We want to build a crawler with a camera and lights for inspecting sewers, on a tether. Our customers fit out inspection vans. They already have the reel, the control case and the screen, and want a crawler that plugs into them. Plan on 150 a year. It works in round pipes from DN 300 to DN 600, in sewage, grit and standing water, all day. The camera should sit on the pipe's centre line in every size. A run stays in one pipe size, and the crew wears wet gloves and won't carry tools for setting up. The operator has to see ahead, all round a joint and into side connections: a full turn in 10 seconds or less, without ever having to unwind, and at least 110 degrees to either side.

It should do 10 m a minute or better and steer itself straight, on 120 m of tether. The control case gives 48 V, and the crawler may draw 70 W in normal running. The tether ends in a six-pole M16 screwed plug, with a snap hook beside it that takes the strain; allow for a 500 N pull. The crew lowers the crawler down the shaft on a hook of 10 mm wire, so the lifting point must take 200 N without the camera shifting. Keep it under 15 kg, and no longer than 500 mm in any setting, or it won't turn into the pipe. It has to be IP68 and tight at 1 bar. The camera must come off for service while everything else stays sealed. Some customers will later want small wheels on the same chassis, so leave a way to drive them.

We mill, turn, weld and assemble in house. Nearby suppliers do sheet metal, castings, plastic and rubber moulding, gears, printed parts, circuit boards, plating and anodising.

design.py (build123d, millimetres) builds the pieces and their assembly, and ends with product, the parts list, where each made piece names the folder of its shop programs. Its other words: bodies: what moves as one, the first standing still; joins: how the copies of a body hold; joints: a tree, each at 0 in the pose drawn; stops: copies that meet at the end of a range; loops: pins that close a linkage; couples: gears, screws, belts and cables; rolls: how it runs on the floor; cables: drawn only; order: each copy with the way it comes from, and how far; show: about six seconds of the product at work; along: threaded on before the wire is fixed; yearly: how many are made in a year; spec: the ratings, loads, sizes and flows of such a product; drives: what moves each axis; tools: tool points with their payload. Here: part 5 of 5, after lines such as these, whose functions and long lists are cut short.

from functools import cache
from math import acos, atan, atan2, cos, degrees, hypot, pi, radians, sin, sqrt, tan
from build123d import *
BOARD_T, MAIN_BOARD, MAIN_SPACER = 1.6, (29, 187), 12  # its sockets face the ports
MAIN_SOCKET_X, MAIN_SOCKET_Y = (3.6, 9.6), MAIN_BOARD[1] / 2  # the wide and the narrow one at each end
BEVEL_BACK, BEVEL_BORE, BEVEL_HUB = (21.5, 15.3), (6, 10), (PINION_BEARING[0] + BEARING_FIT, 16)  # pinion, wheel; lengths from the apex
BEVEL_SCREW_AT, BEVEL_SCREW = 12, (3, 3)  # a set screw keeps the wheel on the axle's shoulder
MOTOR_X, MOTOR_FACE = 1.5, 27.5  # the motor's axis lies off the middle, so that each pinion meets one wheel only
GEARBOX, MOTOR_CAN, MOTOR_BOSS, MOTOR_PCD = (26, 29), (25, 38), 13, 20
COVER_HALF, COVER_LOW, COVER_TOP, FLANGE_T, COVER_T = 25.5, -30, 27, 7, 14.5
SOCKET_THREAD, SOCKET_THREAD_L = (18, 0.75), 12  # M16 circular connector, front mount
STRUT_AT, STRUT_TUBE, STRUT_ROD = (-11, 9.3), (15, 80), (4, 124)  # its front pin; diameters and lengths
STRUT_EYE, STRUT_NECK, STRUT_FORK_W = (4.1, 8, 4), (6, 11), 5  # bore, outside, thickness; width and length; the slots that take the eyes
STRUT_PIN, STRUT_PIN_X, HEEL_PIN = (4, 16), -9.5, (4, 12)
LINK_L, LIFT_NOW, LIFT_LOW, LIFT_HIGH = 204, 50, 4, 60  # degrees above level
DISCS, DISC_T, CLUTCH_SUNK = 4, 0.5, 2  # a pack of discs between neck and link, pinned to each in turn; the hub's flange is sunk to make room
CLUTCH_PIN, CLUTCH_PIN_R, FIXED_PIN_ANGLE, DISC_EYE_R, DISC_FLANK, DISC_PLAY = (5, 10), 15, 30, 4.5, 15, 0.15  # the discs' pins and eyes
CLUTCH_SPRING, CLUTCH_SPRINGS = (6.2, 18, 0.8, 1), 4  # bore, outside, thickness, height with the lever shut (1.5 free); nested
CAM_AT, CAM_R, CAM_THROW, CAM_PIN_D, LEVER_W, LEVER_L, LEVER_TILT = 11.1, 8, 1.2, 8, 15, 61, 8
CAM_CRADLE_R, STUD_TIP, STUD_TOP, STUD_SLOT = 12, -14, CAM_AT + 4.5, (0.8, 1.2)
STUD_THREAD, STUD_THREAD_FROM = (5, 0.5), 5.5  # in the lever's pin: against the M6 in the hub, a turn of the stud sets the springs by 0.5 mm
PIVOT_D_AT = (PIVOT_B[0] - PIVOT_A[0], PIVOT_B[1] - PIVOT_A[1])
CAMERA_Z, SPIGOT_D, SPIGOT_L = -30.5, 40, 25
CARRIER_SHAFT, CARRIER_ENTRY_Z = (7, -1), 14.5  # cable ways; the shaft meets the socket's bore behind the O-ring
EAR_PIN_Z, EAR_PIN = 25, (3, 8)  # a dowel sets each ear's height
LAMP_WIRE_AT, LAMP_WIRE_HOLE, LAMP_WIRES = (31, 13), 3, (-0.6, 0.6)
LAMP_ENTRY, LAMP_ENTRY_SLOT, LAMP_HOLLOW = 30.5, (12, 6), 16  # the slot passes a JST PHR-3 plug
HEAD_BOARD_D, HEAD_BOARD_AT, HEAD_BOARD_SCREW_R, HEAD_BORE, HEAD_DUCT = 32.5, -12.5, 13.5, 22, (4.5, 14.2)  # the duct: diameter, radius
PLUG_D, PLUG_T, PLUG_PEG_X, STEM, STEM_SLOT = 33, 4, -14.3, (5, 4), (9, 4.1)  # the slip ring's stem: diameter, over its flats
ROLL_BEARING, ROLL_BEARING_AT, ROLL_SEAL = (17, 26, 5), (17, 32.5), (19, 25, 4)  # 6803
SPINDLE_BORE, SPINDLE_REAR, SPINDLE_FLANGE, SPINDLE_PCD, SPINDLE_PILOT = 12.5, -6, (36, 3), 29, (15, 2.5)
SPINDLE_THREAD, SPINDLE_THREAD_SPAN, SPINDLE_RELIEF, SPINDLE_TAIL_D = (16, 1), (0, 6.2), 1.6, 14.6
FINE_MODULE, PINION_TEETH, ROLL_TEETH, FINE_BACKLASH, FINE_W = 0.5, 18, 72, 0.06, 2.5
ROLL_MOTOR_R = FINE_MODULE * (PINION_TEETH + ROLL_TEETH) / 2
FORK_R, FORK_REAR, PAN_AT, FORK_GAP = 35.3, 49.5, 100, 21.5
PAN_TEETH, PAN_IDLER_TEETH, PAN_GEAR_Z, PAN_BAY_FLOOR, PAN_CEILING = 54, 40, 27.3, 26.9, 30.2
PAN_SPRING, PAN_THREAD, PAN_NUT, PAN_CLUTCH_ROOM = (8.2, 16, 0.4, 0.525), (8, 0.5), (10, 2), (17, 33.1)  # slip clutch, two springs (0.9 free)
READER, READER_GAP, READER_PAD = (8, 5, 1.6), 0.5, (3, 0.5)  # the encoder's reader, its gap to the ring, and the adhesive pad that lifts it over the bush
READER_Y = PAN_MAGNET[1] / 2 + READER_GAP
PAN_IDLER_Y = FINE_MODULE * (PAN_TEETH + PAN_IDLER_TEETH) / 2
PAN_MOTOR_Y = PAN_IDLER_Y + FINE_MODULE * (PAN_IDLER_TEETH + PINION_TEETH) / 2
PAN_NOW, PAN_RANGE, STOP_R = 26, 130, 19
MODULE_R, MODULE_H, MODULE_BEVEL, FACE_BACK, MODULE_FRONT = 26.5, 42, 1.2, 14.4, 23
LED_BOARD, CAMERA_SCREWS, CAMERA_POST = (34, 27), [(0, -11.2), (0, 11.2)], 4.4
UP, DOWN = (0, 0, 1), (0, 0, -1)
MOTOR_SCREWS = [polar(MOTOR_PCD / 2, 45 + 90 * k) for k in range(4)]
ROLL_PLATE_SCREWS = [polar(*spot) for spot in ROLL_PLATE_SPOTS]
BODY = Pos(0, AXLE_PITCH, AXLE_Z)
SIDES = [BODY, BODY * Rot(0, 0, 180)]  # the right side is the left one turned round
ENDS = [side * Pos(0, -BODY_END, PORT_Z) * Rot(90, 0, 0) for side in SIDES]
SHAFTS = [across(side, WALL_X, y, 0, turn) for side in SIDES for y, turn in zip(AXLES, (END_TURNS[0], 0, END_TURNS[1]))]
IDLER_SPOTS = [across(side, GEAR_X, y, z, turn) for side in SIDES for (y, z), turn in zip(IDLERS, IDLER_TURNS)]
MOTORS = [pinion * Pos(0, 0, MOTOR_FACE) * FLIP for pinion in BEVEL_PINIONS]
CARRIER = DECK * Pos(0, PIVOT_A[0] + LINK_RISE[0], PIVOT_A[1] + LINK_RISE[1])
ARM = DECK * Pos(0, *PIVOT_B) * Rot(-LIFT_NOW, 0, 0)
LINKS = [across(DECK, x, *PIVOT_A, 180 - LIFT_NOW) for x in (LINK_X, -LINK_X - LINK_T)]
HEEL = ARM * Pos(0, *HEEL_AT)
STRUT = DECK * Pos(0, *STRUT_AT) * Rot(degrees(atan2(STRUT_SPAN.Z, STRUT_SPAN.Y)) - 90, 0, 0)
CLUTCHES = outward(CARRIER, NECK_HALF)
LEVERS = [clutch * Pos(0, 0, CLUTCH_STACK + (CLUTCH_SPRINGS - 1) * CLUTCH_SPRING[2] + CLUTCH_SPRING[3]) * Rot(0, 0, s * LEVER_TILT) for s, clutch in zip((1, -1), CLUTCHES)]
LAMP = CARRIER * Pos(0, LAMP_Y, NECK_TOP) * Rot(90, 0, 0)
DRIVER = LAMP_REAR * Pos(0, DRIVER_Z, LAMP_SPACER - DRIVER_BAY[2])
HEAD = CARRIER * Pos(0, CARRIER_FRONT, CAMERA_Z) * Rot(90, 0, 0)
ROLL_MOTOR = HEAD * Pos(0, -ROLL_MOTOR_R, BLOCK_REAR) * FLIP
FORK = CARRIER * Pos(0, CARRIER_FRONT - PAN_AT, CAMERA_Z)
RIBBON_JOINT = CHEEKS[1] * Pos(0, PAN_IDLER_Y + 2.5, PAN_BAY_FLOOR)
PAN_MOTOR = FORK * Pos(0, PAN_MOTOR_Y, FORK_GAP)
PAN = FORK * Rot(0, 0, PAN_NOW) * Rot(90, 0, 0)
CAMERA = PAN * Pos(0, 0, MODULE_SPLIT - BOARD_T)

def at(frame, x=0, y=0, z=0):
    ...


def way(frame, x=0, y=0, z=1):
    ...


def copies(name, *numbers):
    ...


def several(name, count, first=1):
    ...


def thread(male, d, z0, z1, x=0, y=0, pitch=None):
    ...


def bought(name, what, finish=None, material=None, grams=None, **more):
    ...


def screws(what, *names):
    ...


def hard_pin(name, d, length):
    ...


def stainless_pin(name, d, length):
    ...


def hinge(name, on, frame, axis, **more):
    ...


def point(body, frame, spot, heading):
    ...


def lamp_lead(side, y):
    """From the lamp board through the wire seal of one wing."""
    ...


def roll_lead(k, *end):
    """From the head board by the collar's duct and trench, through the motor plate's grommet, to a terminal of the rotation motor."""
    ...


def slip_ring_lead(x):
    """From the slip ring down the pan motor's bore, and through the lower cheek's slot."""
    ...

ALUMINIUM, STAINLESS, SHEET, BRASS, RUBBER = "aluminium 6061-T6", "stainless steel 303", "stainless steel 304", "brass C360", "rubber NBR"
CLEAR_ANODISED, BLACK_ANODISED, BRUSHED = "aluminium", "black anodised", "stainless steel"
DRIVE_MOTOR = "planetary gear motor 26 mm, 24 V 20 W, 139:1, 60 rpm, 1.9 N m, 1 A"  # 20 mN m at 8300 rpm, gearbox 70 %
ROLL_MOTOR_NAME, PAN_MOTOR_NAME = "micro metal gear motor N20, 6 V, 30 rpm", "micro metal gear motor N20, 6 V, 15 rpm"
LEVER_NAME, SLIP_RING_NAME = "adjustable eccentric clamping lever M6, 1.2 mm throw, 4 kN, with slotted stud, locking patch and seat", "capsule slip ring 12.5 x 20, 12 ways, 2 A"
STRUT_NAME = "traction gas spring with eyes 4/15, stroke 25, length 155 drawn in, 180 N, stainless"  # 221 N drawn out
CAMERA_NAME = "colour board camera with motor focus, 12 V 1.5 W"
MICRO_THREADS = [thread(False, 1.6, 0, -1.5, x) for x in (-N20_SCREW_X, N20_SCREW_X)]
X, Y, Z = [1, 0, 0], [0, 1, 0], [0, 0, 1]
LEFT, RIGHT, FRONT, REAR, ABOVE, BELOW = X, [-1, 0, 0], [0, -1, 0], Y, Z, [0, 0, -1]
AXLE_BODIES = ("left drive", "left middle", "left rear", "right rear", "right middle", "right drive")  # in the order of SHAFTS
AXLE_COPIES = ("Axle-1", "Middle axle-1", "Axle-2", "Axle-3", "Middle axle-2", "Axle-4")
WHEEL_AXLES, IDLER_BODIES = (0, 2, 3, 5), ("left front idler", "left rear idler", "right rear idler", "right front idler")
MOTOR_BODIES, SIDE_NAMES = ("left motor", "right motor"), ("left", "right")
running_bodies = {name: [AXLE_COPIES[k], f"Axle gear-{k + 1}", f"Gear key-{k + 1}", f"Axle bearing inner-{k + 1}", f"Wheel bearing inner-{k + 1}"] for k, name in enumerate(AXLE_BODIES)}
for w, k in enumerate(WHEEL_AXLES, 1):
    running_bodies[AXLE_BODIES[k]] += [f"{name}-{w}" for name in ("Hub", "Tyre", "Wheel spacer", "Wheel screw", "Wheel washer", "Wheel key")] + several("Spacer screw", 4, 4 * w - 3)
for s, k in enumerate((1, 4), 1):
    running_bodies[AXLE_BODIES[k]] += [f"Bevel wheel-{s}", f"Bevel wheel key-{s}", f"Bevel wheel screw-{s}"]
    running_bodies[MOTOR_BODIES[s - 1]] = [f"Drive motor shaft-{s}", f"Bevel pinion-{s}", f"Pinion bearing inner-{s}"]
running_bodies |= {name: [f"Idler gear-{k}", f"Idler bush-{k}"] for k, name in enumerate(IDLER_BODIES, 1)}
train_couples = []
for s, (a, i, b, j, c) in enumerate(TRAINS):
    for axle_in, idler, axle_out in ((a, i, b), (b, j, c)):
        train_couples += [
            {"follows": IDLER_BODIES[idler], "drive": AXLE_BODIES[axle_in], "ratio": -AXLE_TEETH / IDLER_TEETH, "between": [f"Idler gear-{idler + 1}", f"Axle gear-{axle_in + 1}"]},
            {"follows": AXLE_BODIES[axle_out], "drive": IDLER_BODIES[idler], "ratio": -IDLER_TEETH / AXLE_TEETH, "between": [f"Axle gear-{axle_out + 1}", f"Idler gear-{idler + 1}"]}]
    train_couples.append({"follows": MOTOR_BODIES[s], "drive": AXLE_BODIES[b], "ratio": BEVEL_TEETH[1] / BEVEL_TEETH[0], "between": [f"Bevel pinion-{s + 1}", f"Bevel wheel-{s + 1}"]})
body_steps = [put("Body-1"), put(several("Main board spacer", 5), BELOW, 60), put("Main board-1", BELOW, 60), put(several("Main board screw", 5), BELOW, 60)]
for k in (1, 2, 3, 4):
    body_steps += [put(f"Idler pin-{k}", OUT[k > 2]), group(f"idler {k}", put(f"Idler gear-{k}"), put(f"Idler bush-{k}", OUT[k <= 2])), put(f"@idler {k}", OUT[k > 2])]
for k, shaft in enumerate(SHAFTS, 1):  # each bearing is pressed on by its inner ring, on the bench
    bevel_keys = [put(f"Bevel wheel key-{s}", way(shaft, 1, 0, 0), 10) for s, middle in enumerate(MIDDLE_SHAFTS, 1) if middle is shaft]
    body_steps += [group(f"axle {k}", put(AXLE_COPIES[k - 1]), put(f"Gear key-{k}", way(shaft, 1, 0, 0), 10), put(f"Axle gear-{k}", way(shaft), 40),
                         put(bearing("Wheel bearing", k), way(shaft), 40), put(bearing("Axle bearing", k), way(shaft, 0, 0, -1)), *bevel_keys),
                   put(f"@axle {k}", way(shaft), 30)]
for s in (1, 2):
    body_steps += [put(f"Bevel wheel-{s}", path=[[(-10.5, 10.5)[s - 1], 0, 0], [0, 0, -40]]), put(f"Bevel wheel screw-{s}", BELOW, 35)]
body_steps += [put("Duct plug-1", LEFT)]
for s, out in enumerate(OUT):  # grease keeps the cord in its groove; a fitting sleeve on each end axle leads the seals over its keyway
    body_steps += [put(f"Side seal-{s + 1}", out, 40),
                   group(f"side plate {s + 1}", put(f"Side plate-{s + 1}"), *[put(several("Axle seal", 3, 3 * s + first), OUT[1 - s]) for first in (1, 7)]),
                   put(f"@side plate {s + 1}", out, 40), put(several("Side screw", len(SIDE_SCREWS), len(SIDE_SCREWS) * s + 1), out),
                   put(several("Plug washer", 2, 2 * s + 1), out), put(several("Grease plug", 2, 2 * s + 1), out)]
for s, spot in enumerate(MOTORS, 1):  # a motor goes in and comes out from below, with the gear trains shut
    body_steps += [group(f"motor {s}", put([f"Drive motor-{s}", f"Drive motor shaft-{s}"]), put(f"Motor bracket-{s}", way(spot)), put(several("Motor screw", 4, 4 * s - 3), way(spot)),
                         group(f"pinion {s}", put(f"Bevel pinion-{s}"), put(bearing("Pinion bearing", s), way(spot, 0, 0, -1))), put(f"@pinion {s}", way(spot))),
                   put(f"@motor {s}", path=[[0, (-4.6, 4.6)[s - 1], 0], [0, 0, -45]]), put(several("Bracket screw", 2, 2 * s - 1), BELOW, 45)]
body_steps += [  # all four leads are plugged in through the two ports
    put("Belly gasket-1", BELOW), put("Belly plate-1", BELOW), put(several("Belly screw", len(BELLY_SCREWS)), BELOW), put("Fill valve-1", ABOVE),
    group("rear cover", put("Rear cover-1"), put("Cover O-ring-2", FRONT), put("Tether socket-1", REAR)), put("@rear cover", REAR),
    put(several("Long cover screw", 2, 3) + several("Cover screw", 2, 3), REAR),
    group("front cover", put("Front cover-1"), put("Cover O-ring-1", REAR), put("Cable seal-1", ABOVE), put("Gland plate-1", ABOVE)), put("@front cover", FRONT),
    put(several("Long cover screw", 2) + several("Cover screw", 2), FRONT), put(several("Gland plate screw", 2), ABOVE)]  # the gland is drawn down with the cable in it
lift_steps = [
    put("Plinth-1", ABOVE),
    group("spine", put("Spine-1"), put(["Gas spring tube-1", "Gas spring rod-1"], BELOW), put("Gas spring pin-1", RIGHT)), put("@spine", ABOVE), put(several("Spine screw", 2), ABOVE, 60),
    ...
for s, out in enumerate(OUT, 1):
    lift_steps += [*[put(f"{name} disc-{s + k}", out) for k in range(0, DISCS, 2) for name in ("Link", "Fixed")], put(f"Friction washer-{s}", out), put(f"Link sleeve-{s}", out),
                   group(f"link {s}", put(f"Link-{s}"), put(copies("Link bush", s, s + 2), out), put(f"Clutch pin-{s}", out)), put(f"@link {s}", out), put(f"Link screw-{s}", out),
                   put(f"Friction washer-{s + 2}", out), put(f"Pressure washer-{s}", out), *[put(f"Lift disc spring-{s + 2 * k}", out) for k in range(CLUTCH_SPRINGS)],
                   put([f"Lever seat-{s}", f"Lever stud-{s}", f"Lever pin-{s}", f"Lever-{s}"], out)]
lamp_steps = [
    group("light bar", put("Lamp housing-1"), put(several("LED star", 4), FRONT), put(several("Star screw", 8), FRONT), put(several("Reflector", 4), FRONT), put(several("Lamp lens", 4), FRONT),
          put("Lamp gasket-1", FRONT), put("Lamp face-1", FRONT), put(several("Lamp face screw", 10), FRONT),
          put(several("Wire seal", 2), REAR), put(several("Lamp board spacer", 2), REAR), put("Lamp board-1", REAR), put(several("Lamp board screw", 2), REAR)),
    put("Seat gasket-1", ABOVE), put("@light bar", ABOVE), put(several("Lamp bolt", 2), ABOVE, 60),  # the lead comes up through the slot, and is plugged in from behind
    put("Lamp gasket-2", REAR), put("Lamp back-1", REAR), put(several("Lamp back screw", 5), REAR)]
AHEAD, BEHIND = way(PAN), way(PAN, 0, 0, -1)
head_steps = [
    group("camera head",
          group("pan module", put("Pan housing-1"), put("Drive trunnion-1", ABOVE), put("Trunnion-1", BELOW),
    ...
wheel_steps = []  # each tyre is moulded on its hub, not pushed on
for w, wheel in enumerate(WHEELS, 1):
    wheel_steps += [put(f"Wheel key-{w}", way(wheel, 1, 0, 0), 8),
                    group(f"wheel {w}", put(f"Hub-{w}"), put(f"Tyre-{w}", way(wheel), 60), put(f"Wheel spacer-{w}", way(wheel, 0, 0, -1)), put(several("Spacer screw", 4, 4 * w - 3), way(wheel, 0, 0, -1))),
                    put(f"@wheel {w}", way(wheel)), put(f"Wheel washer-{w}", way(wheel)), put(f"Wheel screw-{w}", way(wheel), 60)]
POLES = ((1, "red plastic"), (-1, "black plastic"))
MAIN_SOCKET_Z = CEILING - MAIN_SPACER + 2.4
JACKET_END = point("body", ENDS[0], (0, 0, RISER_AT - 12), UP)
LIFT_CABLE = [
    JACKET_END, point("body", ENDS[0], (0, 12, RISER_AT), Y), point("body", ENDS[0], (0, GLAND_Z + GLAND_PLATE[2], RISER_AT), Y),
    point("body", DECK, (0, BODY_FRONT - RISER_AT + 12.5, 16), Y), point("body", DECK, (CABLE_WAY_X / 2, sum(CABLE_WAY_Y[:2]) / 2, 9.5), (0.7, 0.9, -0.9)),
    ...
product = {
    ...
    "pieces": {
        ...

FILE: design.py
        **screws("ISO4762 M4x30", "Lamp bolt"), **screws("ISO4762 M4x50", "Spine screw"), **screws("ISO4762 M3x20", "Ear screw", "Block screw"),
        **screws("ISO4762 M2.5x20", "Main board screw"), **screws("ISO4762 M2x10", "Lamp board screw"), **screws("ISO4762 M2x6", "Gland plate screw"), **screws("ISO4762 M2x5", "Star screw"),
        **screws("ISO4762 M1.6x10", "Camera screw"), **screws("ISO4762 M1.6x6", "Face screw"), **screws("ISO4762 M1.6x5", "Pan motor screw"),
        **screws("ISO7045 M2x16", "Head board screw"), **screws("ISO7045 M2x6", "Motor plate screw"), **screws("ISO7045 M1.6x3", "Roll motor screw"), **screws("ISO4026 M5x12", "Camera lock screw"),
        **screws("ISO4026 M3x3", "Duct plug", "Bevel wheel screw"), **bought("Nose screw", "raised countersunk screw DIN 966 M4 x 10, A2", BRUSHED, SHEET, 1.2, threads=[thread(True, 4, -2, -10)]),
        **bought("Long cover screw", "raised countersunk screw DIN 966 M4 x 22, A2", BRUSHED, SHEET, 2.4, threads=[thread(True, 4, -2, -22)]),
        **bought("Cover screw", "raised countersunk screw DIN 966 M4 x 14, A2", BRUSHED, SHEET, 1.6, threads=[thread(True, 4, -2, -14)]),
        **bought("Hook screw", "raised countersunk screw DIN 966 M4 x 16, A2", BRUSHED, SHEET, 1.8, threads=[thread(True, 4, -2, -16)]),
        **hard_pin("Pan idler pin", 3, 6),
        **bought("Idler pin", "ISO2338 6x14"), **bought("Motor plate pin", "ISO2338 2.5x6"),
        **stainless_pin("Stop pin", 2, 6), **stainless_pin("Camera pin", 3, 8), **stainless_pin("Ear pin", *EAR_PIN),  # every pin outside the seals is stainless
        **stainless_pin("Clutch pin", *CLUTCH_PIN), **stainless_pin("Gas spring pin", *STRUT_PIN), **stainless_pin("Heel pin", *HEEL_PIN),
        **bought("Sealing washer", "NYLON M3"), **bought("Plug washer", "NYLON M3"), **bought("Head board washer", "NYLON M2"),
        **bought("Wheel washer", "serrated safety washer 8.4 x 13 x 0.8, stainless", BRUSHED, "stainless spring steel 301", 0.5), **bought("Pan shim", "thrust washer 12.2 x 24 x 0.5, PTFE", "white plastic", "PTFE", 0.35),
        **bought("Cover O-ring", "ORING 32x2"), **bought("Spigot O-ring", "ORING 37x1.5"), **bought("Block O-ring", "ORING 64x1.5"), **bought("Plug O-ring", "ORING 30x1.5"),
        **bought("Spindle O-ring", "ORING 18x1.5"), **bought("Cheek O-ring", "ORING 17x1.5"), **bought("Trunnion O-ring", "ORING 9.5x1.5"), **bought("Bush O-ring", "ORING 29x1.5"),
        **bought("Socket O-ring", "ORING 19x1.5"), **bought("Side seal", "round cord 1.5, nbr 70 Shore A, vulcanised to an endless ring of 414", "black rubber", RUBBER, 0.9),
        **bought("Axle bearing inner", "BEARING 6801"), **bought("Axle bearing outer", "BEARING 6801"), **bought("Roll bearing inner", "BEARING 6803"), **bought("Roll bearing outer", "BEARING 6803"),
        **bought("Wheel bearing inner", "BEARING 6001"), **bought("Wheel bearing outer", "BEARING 6001"), **bought("Pinion bearing inner", "BEARING 6800"), **bought("Pinion bearing outer", "BEARING 6800"),
        **bought("Pan bearing inner", "ball bearing 6700, 10 x 15 x 3", "steel", "bearing steel 100Cr6", 0.5), **bought("Pan bearing outer", "ball bearing 6700, 10 x 15 x 3", "steel", "bearing steel 100Cr6", 0.9),
        **bought("Axle seal", "rotary shaft seal 12 x 18 x 3, nbr", "black rubber", "rubber", 0.8), **bought("Roll seal", "rotary shaft seal 19 x 25 x 4, nbr", "black rubber", "rubber", 1.5),
        **bought("Cable seal", "cable sealing sleeve for a 4 mm cable in a 7 mm bore, nbr", "black rubber", "rubber", 0.15), **bought("Wire seal", "two-wire seal for a 3 mm bore, silicone", "red rubber", "silicone", 0.04),
        **bought("Head label", "engraved adhesive label 32 x 12 x 0.5, stainless: LIFT UP, LEVERS SHUT / BEFORE HEAD COMES OFF / AND UNTIL IT IS BACK", BRUSHED, SHEET, 1.5),
        **bought("Plate grommet", "rubber grommet for a 5 mm hole, 5 x 3, 1.5 mm panel", "black rubber", "rubber", 0.19), **bought("Ribbon connector", "wire-to-wire connector pair, 5 ways, 1 mm pitch, keyed, 1 A", "white plastic", "PA6", 0.2),
        **bought("Gear key", "parallel key DIN6885 A 3 x 3 x 6, steel C45", "steel", "steel C45", 0.4), **bought("Wheel key", "parallel key DIN6885 A 3 x 3 x 8, stainless", BRUSHED, SHEET, 0.5),
        **bought("Bevel wheel key", "parallel key DIN6885 A 3 x 3 x 8, steel C45", "steel", "steel C45", 0.5),
        **bought("Idler bush", "flanged plain bush 6 x 8 x 6, flange 12, plastic", "dark grey plastic", "filled pa6 with solid lubricant", 0.3),
        **bought("Arm bush", "flanged plain bush 8 x 10 x 5.5, flange 15, plastic", "dark grey plastic", "filled pa6 with solid lubricant", 0.37),
        **bought("Link bush", "plain bush 10 x 14 x 6, plastic", "dark grey plastic", "filled pa6 with solid lubricant", 0.65),
        **bought("Main board spacer", "spacer sleeve 2.7 x 5 x 12, nylon", "white plastic", "PA6", 0.2), **bought("Lamp board spacer", "spacer sleeve 2.2 x 4 x 4, nylon", "white plastic", "PA6", 0.04),
        **bought("Bevel pinion", "bevel gear module 1, 15 teeth, D bore 6, case-hardened", "steel", "case-hardening steel 16MnCr5, 58 HRC", 6),
        **bought("Bevel wheel", "bevel gear module 1, 30 teeth, bore 10 with keyway and M3 hole, case-hardened", "steel", "case-hardening steel 16MnCr5, 58 HRC", 22,
                 threads=[{**thread(False, BEVEL_SCREW[0], 0, 0), "from": [0, -BEVEL_HUB[1] / 2, BEVEL_SCREW_AT], "to": [0, -BEVEL_BORE[1] / 2, BEVEL_SCREW_AT]}]),
        **bought("Drive motor", DRIVE_MOTOR, "steel", "steel", 190, threads=[thread(False, 3, 0, -5.5, x, y) for x, y in MOTOR_SCREWS]), **bought("Drive motor shaft", DRIVE_MOTOR, "steel", "steel C45", 5),
        **bought("Roll motor", ROLL_MOTOR_NAME, "zinc steel", "steel", 8.5, threads=MICRO_THREADS), **bought("Roll motor shaft", ROLL_MOTOR_NAME, "steel", "steel", 1.5),
        **bought("Pan motor", PAN_MOTOR_NAME, "zinc steel", "steel", 8.5, threads=MICRO_THREADS), **bought("Pan motor shaft", PAN_MOTOR_NAME, "steel", "steel", 1.5),
        **bought("Tether socket", "circular connector M16, 6 pins, panel, front mount, 150 V, 5 A, IP68", "nickel", "brass, nickel plated", 26,
                 threads=[thread(True, SOCKET_THREAD[0], 0, -SOCKET_THREAD_L, pitch=SOCKET_THREAD[1])]),
        **bought("Fill valve", "gas fill valve M4 with O-ring and sealing plug", "nickel", "brass, nickel plated", 1, threads=[thread(True, 4, 0, -5)]),
        **bought("Lift disc spring", "disc spring DIN 2093, 18 x 6.2 x 0.8, 1.5 free, 984 N, stainless 1.4568", BRUSHED, "stainless spring steel 17-7 PH, aged", 1.4),
        **bought("Roll disc spring", "disc spring 27.7 x 17.3 x 0.4, 80 N", "blackened steel", "spring steel", 1),
        **bought("Pan disc spring", "disc spring 16 x 8.2 x 0.4, 0.9 free, 154 N", "blackened steel", "spring steel", 0.47),
        **bought("Pan clutch nut", "thin panel nut M8x0.5, hexagon 10, 2 thick, brass", "brass", "brass", 0.6, threads=[thread(False, PAN_THREAD[0], 0, PAN_NUT[1], pitch=PAN_THREAD[1])]),
        **bought("Clutch shim", "shim ring DIN 988, 17 x 24 x 1", "steel", "steel C45", 1.7),
        **bought("Clutch nut", "slotted round nut M16x1, 20 wide, 4 thick, brass", "brass", "brass", 3.7, threads=[thread(False, SPINDLE_THREAD[0], 0, 4, pitch=SPINDLE_THREAD[1])]),
        **bought("Lever", LEVER_NAME, "black paint", "aluminium", 17), **bought("Lever seat", LEVER_NAME, "black anodised", "aluminium", 2),
        **bought("Lever stud", LEVER_NAME, BRUSHED, SHEET, 6, threads=[thread(True, 6, 2, STUD_TIP), thread(True, STUD_THREAD[0], STUD_THREAD_FROM, STUD_TOP, pitch=STUD_THREAD[1])]),
        **bought("Lever pin", LEVER_NAME, BRUSHED, SHEET, 5, threads=[thread(False, STUD_THREAD[0], CAM_AT - CAM_PIN_D / 2, CAM_AT + CAM_PIN_D / 2, pitch=STUD_THREAD[1])]),
        **bought("Gas spring tube", STRUT_NAME, BRUSHED, "stainless steel 316", 50), **bought("Gas spring rod", STRUT_NAME, BRUSHED, "stainless steel 316", 15),
        **bought("LED star", "power LED on 20 mm aluminium star, white, 3 V 2 W", "white plastic", "aluminium", 1.5),
        **bought("Reflector", "LED reflector 25 mm, 25 degrees", "chrome", "PC", 0.8), **bought("Lamp lens", "plano-convex lens 25 mm", "clear", "glass", 3.6),
        **bought("Camera socket", "sealed socket insert 22 mm with flange and seal groove, 8 contacts, keyed, 2 A", "black plastic", "PBT-GF30", 4), **bought("Camera plug", "sealed plug insert 33 mm on legs, 8 contacts, keyed, 2 A", "black plastic", "PBT-GF30", 5),
        **bought("Slip ring", SLIP_RING_NAME, "black plastic", "PBT-GF30", 5), **bought("Slip ring stem", SLIP_RING_NAME, "black plastic", "PBT-GF30", 1),
        **bought("Roll magnet", "diametral ring magnet 14.5 x 6 x 2", "nickel", "neodymium", 2), **bought("Pan magnet", "magnetic encoder ring 28 x 9 x 1.8, 44 poles on its rim", "black plastic", "ferrite", 3.5),
        **bought("Pan reader", "magnetic encoder reader 8 x 5 on an adhesive pad, 3.3 V, for poles of 2 mm at a gap of 0.1 to 0.8", "black plastic", "FR4", 0.2),
        **bought("Sapphire window", "sapphire window 16 x 1.5", "clear", "glass", 1.2), **bought("LED window", "light pipe 4.2 x 7.3 with a 5 mm head, polycarbonate", "clear", "PC", 0.14),
        **bought("Laser", "laser diode module 4 x 6 with sealed window, 650 nm, class 2, 3 V 0.06 W", "black plastic", "brass", 0.5),
        **bought("Camera", CAMERA_NAME, "black plastic", "PC", 14), **bought("Camera lens", CAMERA_NAME, "dark grey plastic", "glass", 4),
    },
    "bodies": {
        "body": ["Body-1"],
        **running_bodies,
        "left link": ["Link-1", "Clutch pin-1", *copies("Link bush", 1, 3), *copies("Link disc", 1, 3)],
        "right link": ["Link-2", "Clutch pin-2", *copies("Link bush", 2, 4), *copies("Link disc", 2, 4)],
        "spring tube": ["Gas spring tube-1"], "spring rod": ["Gas spring rod-1"],
        "arm": ["Arm-1", "Arm cover-1", "Hook bar-1", "Heel pin-1", *several("Arm pin", 4), *several("Arm cover screw", 4), *several("Hook cheek", 2), *several("Hook stud", 2), *several("Hook screw", 4)],

        "carrier": [
            "Carrier-1", "Arm bush-3", "Arm bush-4", "Cable seal-2", "Gland plate-2", *several("Gland plate screw", 2, 3), "Camera socket-1", "Socket O-ring-1", "Camera lock screw-1",
            *several("Fixed disc", DISCS), *several("Clutch pin", 2, 3), *several("Motor plate screw", len(ROLL_PLATE_SCREWS)), *several("Friction washer", 4), *several("Lift disc spring", 2 * CLUTCH_SPRINGS), *several("Ear screw", 4),
            *[f"{name}-{k}" for name in ("Clutch hub", "Head label", "Pressure washer", "Wire seal", "Lever seat", "Lever stud", "Lever pin", "Lamp ear", "Lamp bolt", "Lamp gasket", "Lamp board spacer", "Lamp board screw",
                                         "Ear pin", "Socket screw", "Head board washer", "Head board screw", "Roll bearing outer", "Roll seal", "Motor plate pin", "Roll motor screw") for k in (1, 2)],
            "Seat gasket-1", "Lamp housing-1", "Lamp face-1", "Lamp back-1", "Lamp board-1", *several("LED star", 4), *several("Star screw", 8), *several("Reflector", 4), *several("Lamp lens", 4),
            *several("Lamp face screw", 10), *several("Lamp back screw", 5),
            "Collar-1", "Camera pin-1", "Spigot O-ring-1", "Camera plug-1", "Head board-1", "Bearing block-1", "Block O-ring-1", *several("Sealing washer", 3), *several("Block screw", 3),
            "Plug O-ring-1", "Fill valve-2", "Motor plate-1", "Plate grommet-1", "Roll motor-1", "Slip ring stem-1"],
        "left lever": ["Lever-1"], "right lever": ["Lever-2"],
        "roll pinion": ["Roll motor shaft-1", "Pinion-1"],
        "fork": [
            "Fork base-1", "Spindle-1", *several("Spindle screw", 4), "Spindle O-ring-1", "Bearing spacer-1", "Thrust ring-1", "Roll gear-1", "Clutch plate-1", "Clutch shim-1", "Roll disc spring-1", "Clutch nut-1", "Slip ring-1", "Roll magnet-1",
            *[f"{name}-{k}" for name in ("Roll bearing inner", "Clutch lining", "Cheek", "Cheek O-ring", "Cheek lid", "Lid gasket", "Trunnion bush", "Bush O-ring", "Trunnion O-ring", "Pan bearing outer",
                                         "Pan motor screw") for k in (1, 2)],
            *several("Cheek screw", 8), *several("Lid screw", 4), "Pan motor-1", "Pan idler pin-1", "Pan reader-1", "Ribbon connector-1"],
        "pan pinion": ["Pan motor shaft-1", "Pinion-2"], "pan idler": ["Pan idler-1"],
        "pan module": [
            "Pan housing-1", "Face gasket-1", "Pan face-1", "Sapphire window-1", "Bezel-1", "Stop pin-1", "LED board-1", "Camera-1", "Pan gear-1", "Pan clutch nut-1", "Pan magnet-1", "Drive trunnion-1", "Trunnion-1",
            *several("Pan disc spring", 2), *several("Pan shim", 2), *several("Pan bearing inner", 2), *several("Face screw", 4), *several("LED window", 4), *several("Laser", 2), *several("Camera screw", 2)],
        "lens": ["Camera lens-1"],
    },
    # Every screw goes in with thread locker, which also seals those that pass a wall; it is not listed as a join
    "joins": [
        *[[f"Axle gear-{k + 1}", name, "glue"] for k, name in enumerate(AXLE_COPIES)],  # retaining compound takes up the play; the key carries the torque
        *[[f"{name} bearing inner-{k + 1}", AXLE_COPIES[k], "press"] for name in ("Axle", "Wheel") for k in range(6)],
        *[[f"Axle seal-{k + 1}", f"Side plate-{k % 6 // 3 + 1}", "press"] for k in range(12)],
        *[[f"{a}-{k}", b.format(k), how] for k in (1, 2, 3, 4) for a, b, how in (
            ("Idler pin", "Body-1", "press"), ("Idler bush", "Idler gear-{}", "press"), ("Tyre", "Hub-{}", "overmould"), ("LED window", "Pan face-1", "glue"))],
        *[[f"Link bush-{k + 1}", f"Link-{k % 2 + 1}", "press"] for k in range(4)],
        *[[f"Arm bush-{k}", lug, "press"] for k, lug in enumerate(("Left lift plate-1", "Right lift plate-1", "Carrier-1", "Carrier-1"), 1)],
        *[[f"{a}-{k}", b.format(k), how] for k in (1, 2) for a, b, how in (
            ("Pinion bearing inner", "Bevel pinion-{}", "press"), ("Wire seal", "Lamp housing-1", "press"),
            ("Bevel pinion", "Drive motor shaft-{}", "glue"),  # retaining compound again; the flat carries the torque
            ("Hook cheek", "Hook bar-1", "press"), ("Hook stud", "Hook bar-1", "press"), ("Clutch hub", "Carrier-1", "press"), ("Ear pin", "Carrier-1", "press"), ("Head label", "Carrier-1", "glue"),
            ("Clutch pin", "Link-{}", "press"), ("Roll bearing inner", "Spindle-1", "press"), ("Roll seal", "Bearing block-1", "press"), ("Motor plate pin", "Bearing block-1", "press"),
            ("Pan bearing outer", "Trunnion bush-{}", "glue"), ("Laser", "Pan face-1", "glue"), ("Laser", "LED board-1", "solder"))],
        *[join for k, name in enumerate(("Drive trunnion-1", "Trunnion-1"), 1) for join in ([f"Pan bearing inner-{k}", name, "press"], [name, "Pan housing-1", "glue"])],
        *[[name, "Carrier-1", "press"] for name in several("Clutch pin", 2, 3)], ["Gas spring pin-1", "Spine-1", "press"], ["Heel pin-1", "Arm-1", "press"],
        ["Duct plug-1", "Body-1", "glue"],  # thread sealant
        ["Camera pin-1", "Collar-1", "press"], ["Thrust ring-1", "Spindle-1", "press"], ["Slip ring-1", "Spindle-1", "glue"],
        ["Roll magnet-1", "Spindle-1", "glue"], ["Pinion-1", "Roll motor shaft-1", "glue"], ["Pinion-2", "Pan motor shaft-1", "glue"],
        ["Pan magnet-1", "Trunnion-1", "glue"], ["Pan reader-1", "Cheek-2", "glue"], ["Ribbon connector-1", "Cheek-2", "glue"], ["Stop pin-1", "Pan face-1", "glue"],
        ["Sapphire window-1", "Pan face-1", "glue"], ["Bezel-1", "Pan face-1", "glue"], ["Pan idler pin-1", "Cheek-1", "press"],
        ["Clutch nut-1", "Spindle-1", "glue"], ["Pan clutch nut-1", "Drive trunnion-1", "glue"],  # thread locker, once each clutch is set
    ],
    "joints": [
        *[hinge(name, "body", shaft, X) for name, shaft in zip(AXLE_BODIES, SHAFTS)],
        *[hinge(name, "body", spot, X) for name, spot in zip(IDLER_BODIES, IDLER_SPOTS)],
        *[hinge(name, "body", spot, Y) for name, spot in zip(MOTOR_BODIES, MOTORS)],
        # With the levers shut, 3950 N press twelve friction faces, eight of 7.8 mm radius and four of 8.6. Wet and greasy (friction 0.1) they slip at 38 N m;
        # the hook's 200 N ask 25 at most. The open levers leave 0.5 mm of play, and the gas spring carries the lift: 5.1 N m against 5.4 of weight
        # at the bottom, 3.2 against 2.7 at the top, and its own friction holds the rest. One face is named
        hinge("lift", "body", LINKS[0], RIGHT, moves="left link", range=[LIFT_LOW - LIFT_NOW, LIFT_HIGH - LIFT_NOW], holds_by=["Friction washer-1", "Link-1"]),
        hinge("right link", "body", LINKS[1], RIGHT), hinge("arm", "body", ARM, RIGHT), hinge("level", "left link", CLUTCHES[0], RIGHT, moves="carrier"),
        hinge("spring tube", "body", STRUT, X), {"name": "spring rod", "type": "slide", "on": "spring tube", "moves": "spring rod", "at": at(STRUT, 0, 0, STRUT_NECK[1] + STRUT_TUBE[1]), "axis": way(STRUT)},
        *[hinge(f"{name} lever", "carrier", spot * Pos(0, 0, CAM_AT), way(spot, 1, 0, 0), range=[0, 90], holds_by=[f"Lever-{k}", f"Lever seat-{k}"]) for k, name, spot in zip((1, 2), SIDE_NAMES, LEVERS)],
        hinge("head rotation", "carrier", HEAD * Pos(0, 0, ROLL_BEARING_AT[1]), FRONT, moves="fork"), hinge("roll pinion", "carrier", ROLL_MOTOR, FRONT),
        hinge("head pan", "fork", FORK, Z, moves="pan module", range=[-PAN_RANGE - PAN_NOW, PAN_RANGE - PAN_NOW]),
        hinge("pan idler", "fork", FORK * Pos(0, PAN_IDLER_Y, PAN_GEAR_Z), Z), hinge("pan pinion", "fork", PAN_MOTOR, Z),
        {"name": "focus", "type": "slide", "on": "pan module", "moves": "lens", "at": at(CAMERA), "axis": AHEAD, "range": [-0.75, 0.75]},
    ],
    "loops": [{"between": ["right link", "carrier"], "at": at(CLUTCHES[1]), "axis": X}, {"between": ["arm", "carrier"], "at": at(CARRIER, 0, *PIVOT_D_AT), "axis": X},
              {"between": ["spring rod", "arm"], "at": at(HEEL), "axis": X}],
    "stops": [{"joint": "lift", "at": LIFT_LOW - LIFT_NOW, "between": ["Arm cover-1", "Spine-1"]}, {"joint": "lift", "at": LIFT_HIGH - LIFT_NOW, "between": ["Link-1", "Carrier-1"]}],
    "couples": [
        *train_couples,
        {"follows": "roll pinion", "drive": "head rotation", "ratio": -ROLL_TEETH / PINION_TEETH, "between": ["Pinion-1", "Roll gear-1"]},
        {"follows": "pan idler", "drive": "head pan", "ratio": -PAN_TEETH / PAN_IDLER_TEETH, "between": ["Pan idler-1", "Pan gear-1"]},
        {"follows": "pan pinion", "drive": "pan idler", "ratio": -PAN_IDLER_TEETH / PINION_TEETH, "between": ["Pinion-2", "Pan idler-1"]},
    ],
    "rolls": {"along": FRONT, "wheels": [[AXLE_BODIES[k], f"Tyre-{w}"] for w, k in enumerate(WHEEL_AXLES, 1)]},
    "drives": [
        # Each motor turns its side's middle axle, and the idlers the other two; the drive is stated at the front axle
        *[{"joint": f"{name} drive", "by": [f"Drive motor-{k}", f"Drive motor shaft-{k}"], "rated": 3.4, "peak": 5, "speed": 180} for k, name in enumerate(SIDE_NAMES, 1)],
        {"joint": "head rotation", "by": ["Roll motor-1", "Roll motor shaft-1"], "rated": 0.21, "peak": 0.5, "speed": 45},
        {"joint": "head pan", "by": ["Pan motor-1", "Pan motor shaft-1"], "rated": 0.19, "peak": 0.35, "speed": 30},  # its clutch slips: 308 N on two faces of 4.4 mm radius
        {"joint": "focus", "by": ["Camera-1", "Camera lens-1"], "rated": 1, "peak": 2, "speed": 1},
    ],
    "tools": [{"on": "Sapphire window-1", "at": at(PAN, 0, 0, MODULE_FRONT), "payload_kg": 0}],
    # Supply: 48 V from the control case, without boost, by a six-wire tether (power, data, video). On 120 m of 1 mm2 cores (4.2 ohm)
    #   the crawler has 41 V at 1.7 A running and 36 V at 2.8 A at most, through a 4 A fuse on the main board.
    #   The data link bears the 6 V that the return drops, and the video pair ends on a transformer in the control case.
    #   The stop button on the control case cuts this supply; the main board's watchdog stops both bridges when data is lost.
    # 24 V, 4 A from the main board's converter: two bridges, each to its drive motor (1 A, limited to 1.5 A); lift cable to the lamp board (0.4 A).
    #   In reverse the reel keeps the tether taut, and the controller takes the drive back when the tilt sensor sees the tail rise.
    # 12 V, 1 A from the main board: lift cable, camera socket, head board; on by slip ring and pan ribbon to camera and LED board.
    # 6 V, 0.7 A on the head board: bridges, limited to 0.32 A, for the rotation motor (own lead) and the pan motor (slip ring); the focus motor's is in the camera.
    # 3.3 V on each board: controllers; tilt and pressure sensors on the main board; rotation and pressure sensors on the head board; pan reader by the slip ring; lasers, off by default.
    # Lamp: 0.63 A constant current through four LED stars in series, dimmed by a smoothed voltage. No brakes.
    # The lift cable's crimped contacts pass its glands before the plates are drawn down, and go into their housings after that.
    "cables": [
        {"d": 1.3, "finish": "grey plastic", "through": [point("body", ENDS[1], (0, 3.5, COVER_T - SOCKET_THREAD_L - 4), DOWN), point("body", BODY, (MAIN_SOCKET_X[0], MAIN_SOCKET_Y - 2, MAIN_SOCKET_Z), FRONT)]},
        *[{"d": 1.3, "finish": colour, "through": [
            point("body", side, (MOTOR_X + 4 * k, -MOTOR_FACE - GEARBOX[1] - MOTOR_CAN[1] - 1.5, 7), (0.8 - 0.4 * k, -0.6, 0.3)), point("body", side, (8 + 1.2 * k, -99.5, 14), (0.2, 0, 1)),
            point("body", side, (MAIN_SOCKET_X[1] + k, 1 - MAIN_SOCKET_Y, MAIN_SOCKET_Z), Y)]} for side in SIDES for k, colour in POLES],
        {"d": 1, "finish": "grey plastic", "through": [point("body", BODY, (-MAIN_SOCKET_X[0], 1 - MAIN_SOCKET_Y, MAIN_SOCKET_Z), FRONT), JACKET_END]},
        {"d": 4, "finish": "black rubber", "through": LIFT_CABLE},
        {"d": 1.6, "finish": "grey plastic", "through": [
            point("carrier", CARRIER, (2.3, CARRIER_SHAFT[1] - 2, CAMERA_Z + 3), (0, 0.2, 1)), point("carrier", CARRIER, (2.3, CARRIER_SHAFT[1], -15), UP), point("carrier", CARRIER, (2.3, CARRIER_SHAFT[1], 10), UP),
            point("carrier", CARRIER, (3, 12, 27), (0, 1, 0.2)), point("carrier", LAMP, (0, 1, -LAMP_ENTRY), Y), point("carrier", DRIVER, (0, -4, 4), (0, 1, -0.1))]},
        *[{"d": 0.8, "finish": "red plastic", "through": [  # to the outer star of each wing
            *lamp_lead(s, LAMP_WIRES[0]), point("carrier", LAMP, (s * 35, 11, -10), (s, -0.37, 0)), point("carrier", LAMP, (s * 49, 6.2, -11.7), (s, -0.37, -0.1))]} for s in (-1, 1)],
        *[{"d": 0.8, "finish": "red plastic", "through": [point("carrier", LAMP, (s * 28, 16, -11.7), (s, -0.37, 0)), point("carrier", LAMP, (s * 49.5, 7.8, -11.7), (s, -0.37, 0))]} for s in (-1, 1)],
        *[{"d": 0.8, "finish": "black plastic", "through": [*lamp_lead(s, LAMP_WIRES[1]), point("carrier", LAMP, (s * 27.8, 14.2, -11.7), (-s, 0.2, 0))]} for s in (-1, 1)],  # back from the inner star
        {"d": 1, "finish": "grey plastic", "through": [point("carrier", HEAD, (0, 6, PLUG_T - SPIGOT_L), UP), point("carrier", HEAD, (0, 6, HEAD_BOARD_AT - BOARD_T), UP)]},
        {"d": 0.8, "finish": "red plastic", "through": roll_lead(-1, ((4.6, -ROLL_MOTOR_R, 42.3), RIGHT))},
        {"d": 0.8, "finish": "black plastic", "through": roll_lead(1, ((7, -20.4, 42.9), RIGHT), ((1, -20.2, 43.2), RIGHT), ((-3.4, -22, 43), (-1, -0.7, 0)))},
        *[{"d": 0.8, "finish": colour, "through": [
            point("fork", HEAD, (3 * k, 0, SPINDLE_REAR + 20), UP), point("fork", FORK, (3 * k, FORK_REAR, -4.3), FRONT), point("fork", FORK, (3.4 * k, PAN_MOTOR_Y + 1, -4.3), FRONT)]} for k, colour in POLES],
        *[{"d": 0.6, "finish": "orange plastic", "through": [*slip_ring_lead(x), point("fork", RIBBON_JOINT, (-4.5, x - 2.6, 1.5), X)]} for x in (2.2, 3)],  # supply and video, return and data
        *[{"d": 0.6, "finish": "orange plastic", "through": [  # and on from the connector, as two ribbons to the pan module
            point("fork", RIBBON_JOINT, (4.5, x - 0.4, 1.5), X), point("fork", FORK, (-7 - x, 21, -29.3), FRONT), point("fork", FORK, (x - 3, 14, -29.7), (0.4, -1, 0)), point("fork", FORK, (x, 2.6, -29.9), FRONT),
            point("pan module", FORK, (x, 0, -27), UP), point("pan module", FORK, (x, 0, -17), UP), point("pan module", PAN, (x + 3, -11.5, 2), (1, 0, 0.5)),
            point("pan module", PAN, (x + 12.5, -10.5, 6), (0.3, 0.5, 1)), point("pan module", CAMERA, (x + 12.5, -7, -1), (0, 0.5, 1))]} for x in (0, 0.8)],
        {"d": 0.6, "finish": "orange plastic", "through": [*slip_ring_lead(0), point("fork", FORK, (1, 27, -30.6), FRONT), point("fork", FORK, (2, READER_Y + READER[1] - 0.8, -29.3), (0, -1, 0.3))]},  # to the pan reader
        *[{"d": 0.6, "finish": "orange plastic", "through": [point("pan module", CAMERA, (x, 4, -CAMERA_POST), UP), point("pan module", CAMERA, (x, 4, 0), UP)]} for x in (8.5, 10)],
    ],
    "order": body_steps + lift_steps + lamp_steps + head_steps + wheel_steps,
    "show": [
        {"light": True, "seconds": 0.3}, {"move": {"roll": 220}, "seconds": 1.5}, {"move": {"head pan": 64, "focus": 0.7}, "seconds": 0.8},
        {"move": {"head rotation": 360}, "seconds": 1.8, "steady": True}, {"move": {"head pan": -PAN_NOW - 60, "focus": -0.7}, "seconds": 0.8},
        {"move": {"left lever": 90, "right lever": 90}, "seconds": 0.4}, {"move": {"lift": -40, "head pan": -PAN_NOW}, "seconds": 1.2}, {"move": {"left lever": 0, "right lever": 0}, "seconds": 0.4},
    ],
    "spec": {
        "grams": 11600,
        "volts": 48, "watts": 70, "ip": 68, "size": [188, 387, 375],
        "loads": [{"on": "Hook bar-1", "newtons": 200, "way": ABOVE}, {"on": "Rear cover-1", "newtons": 500, "way": REAR}, {"in": "Body-1", "bar": 1}],
    },
}
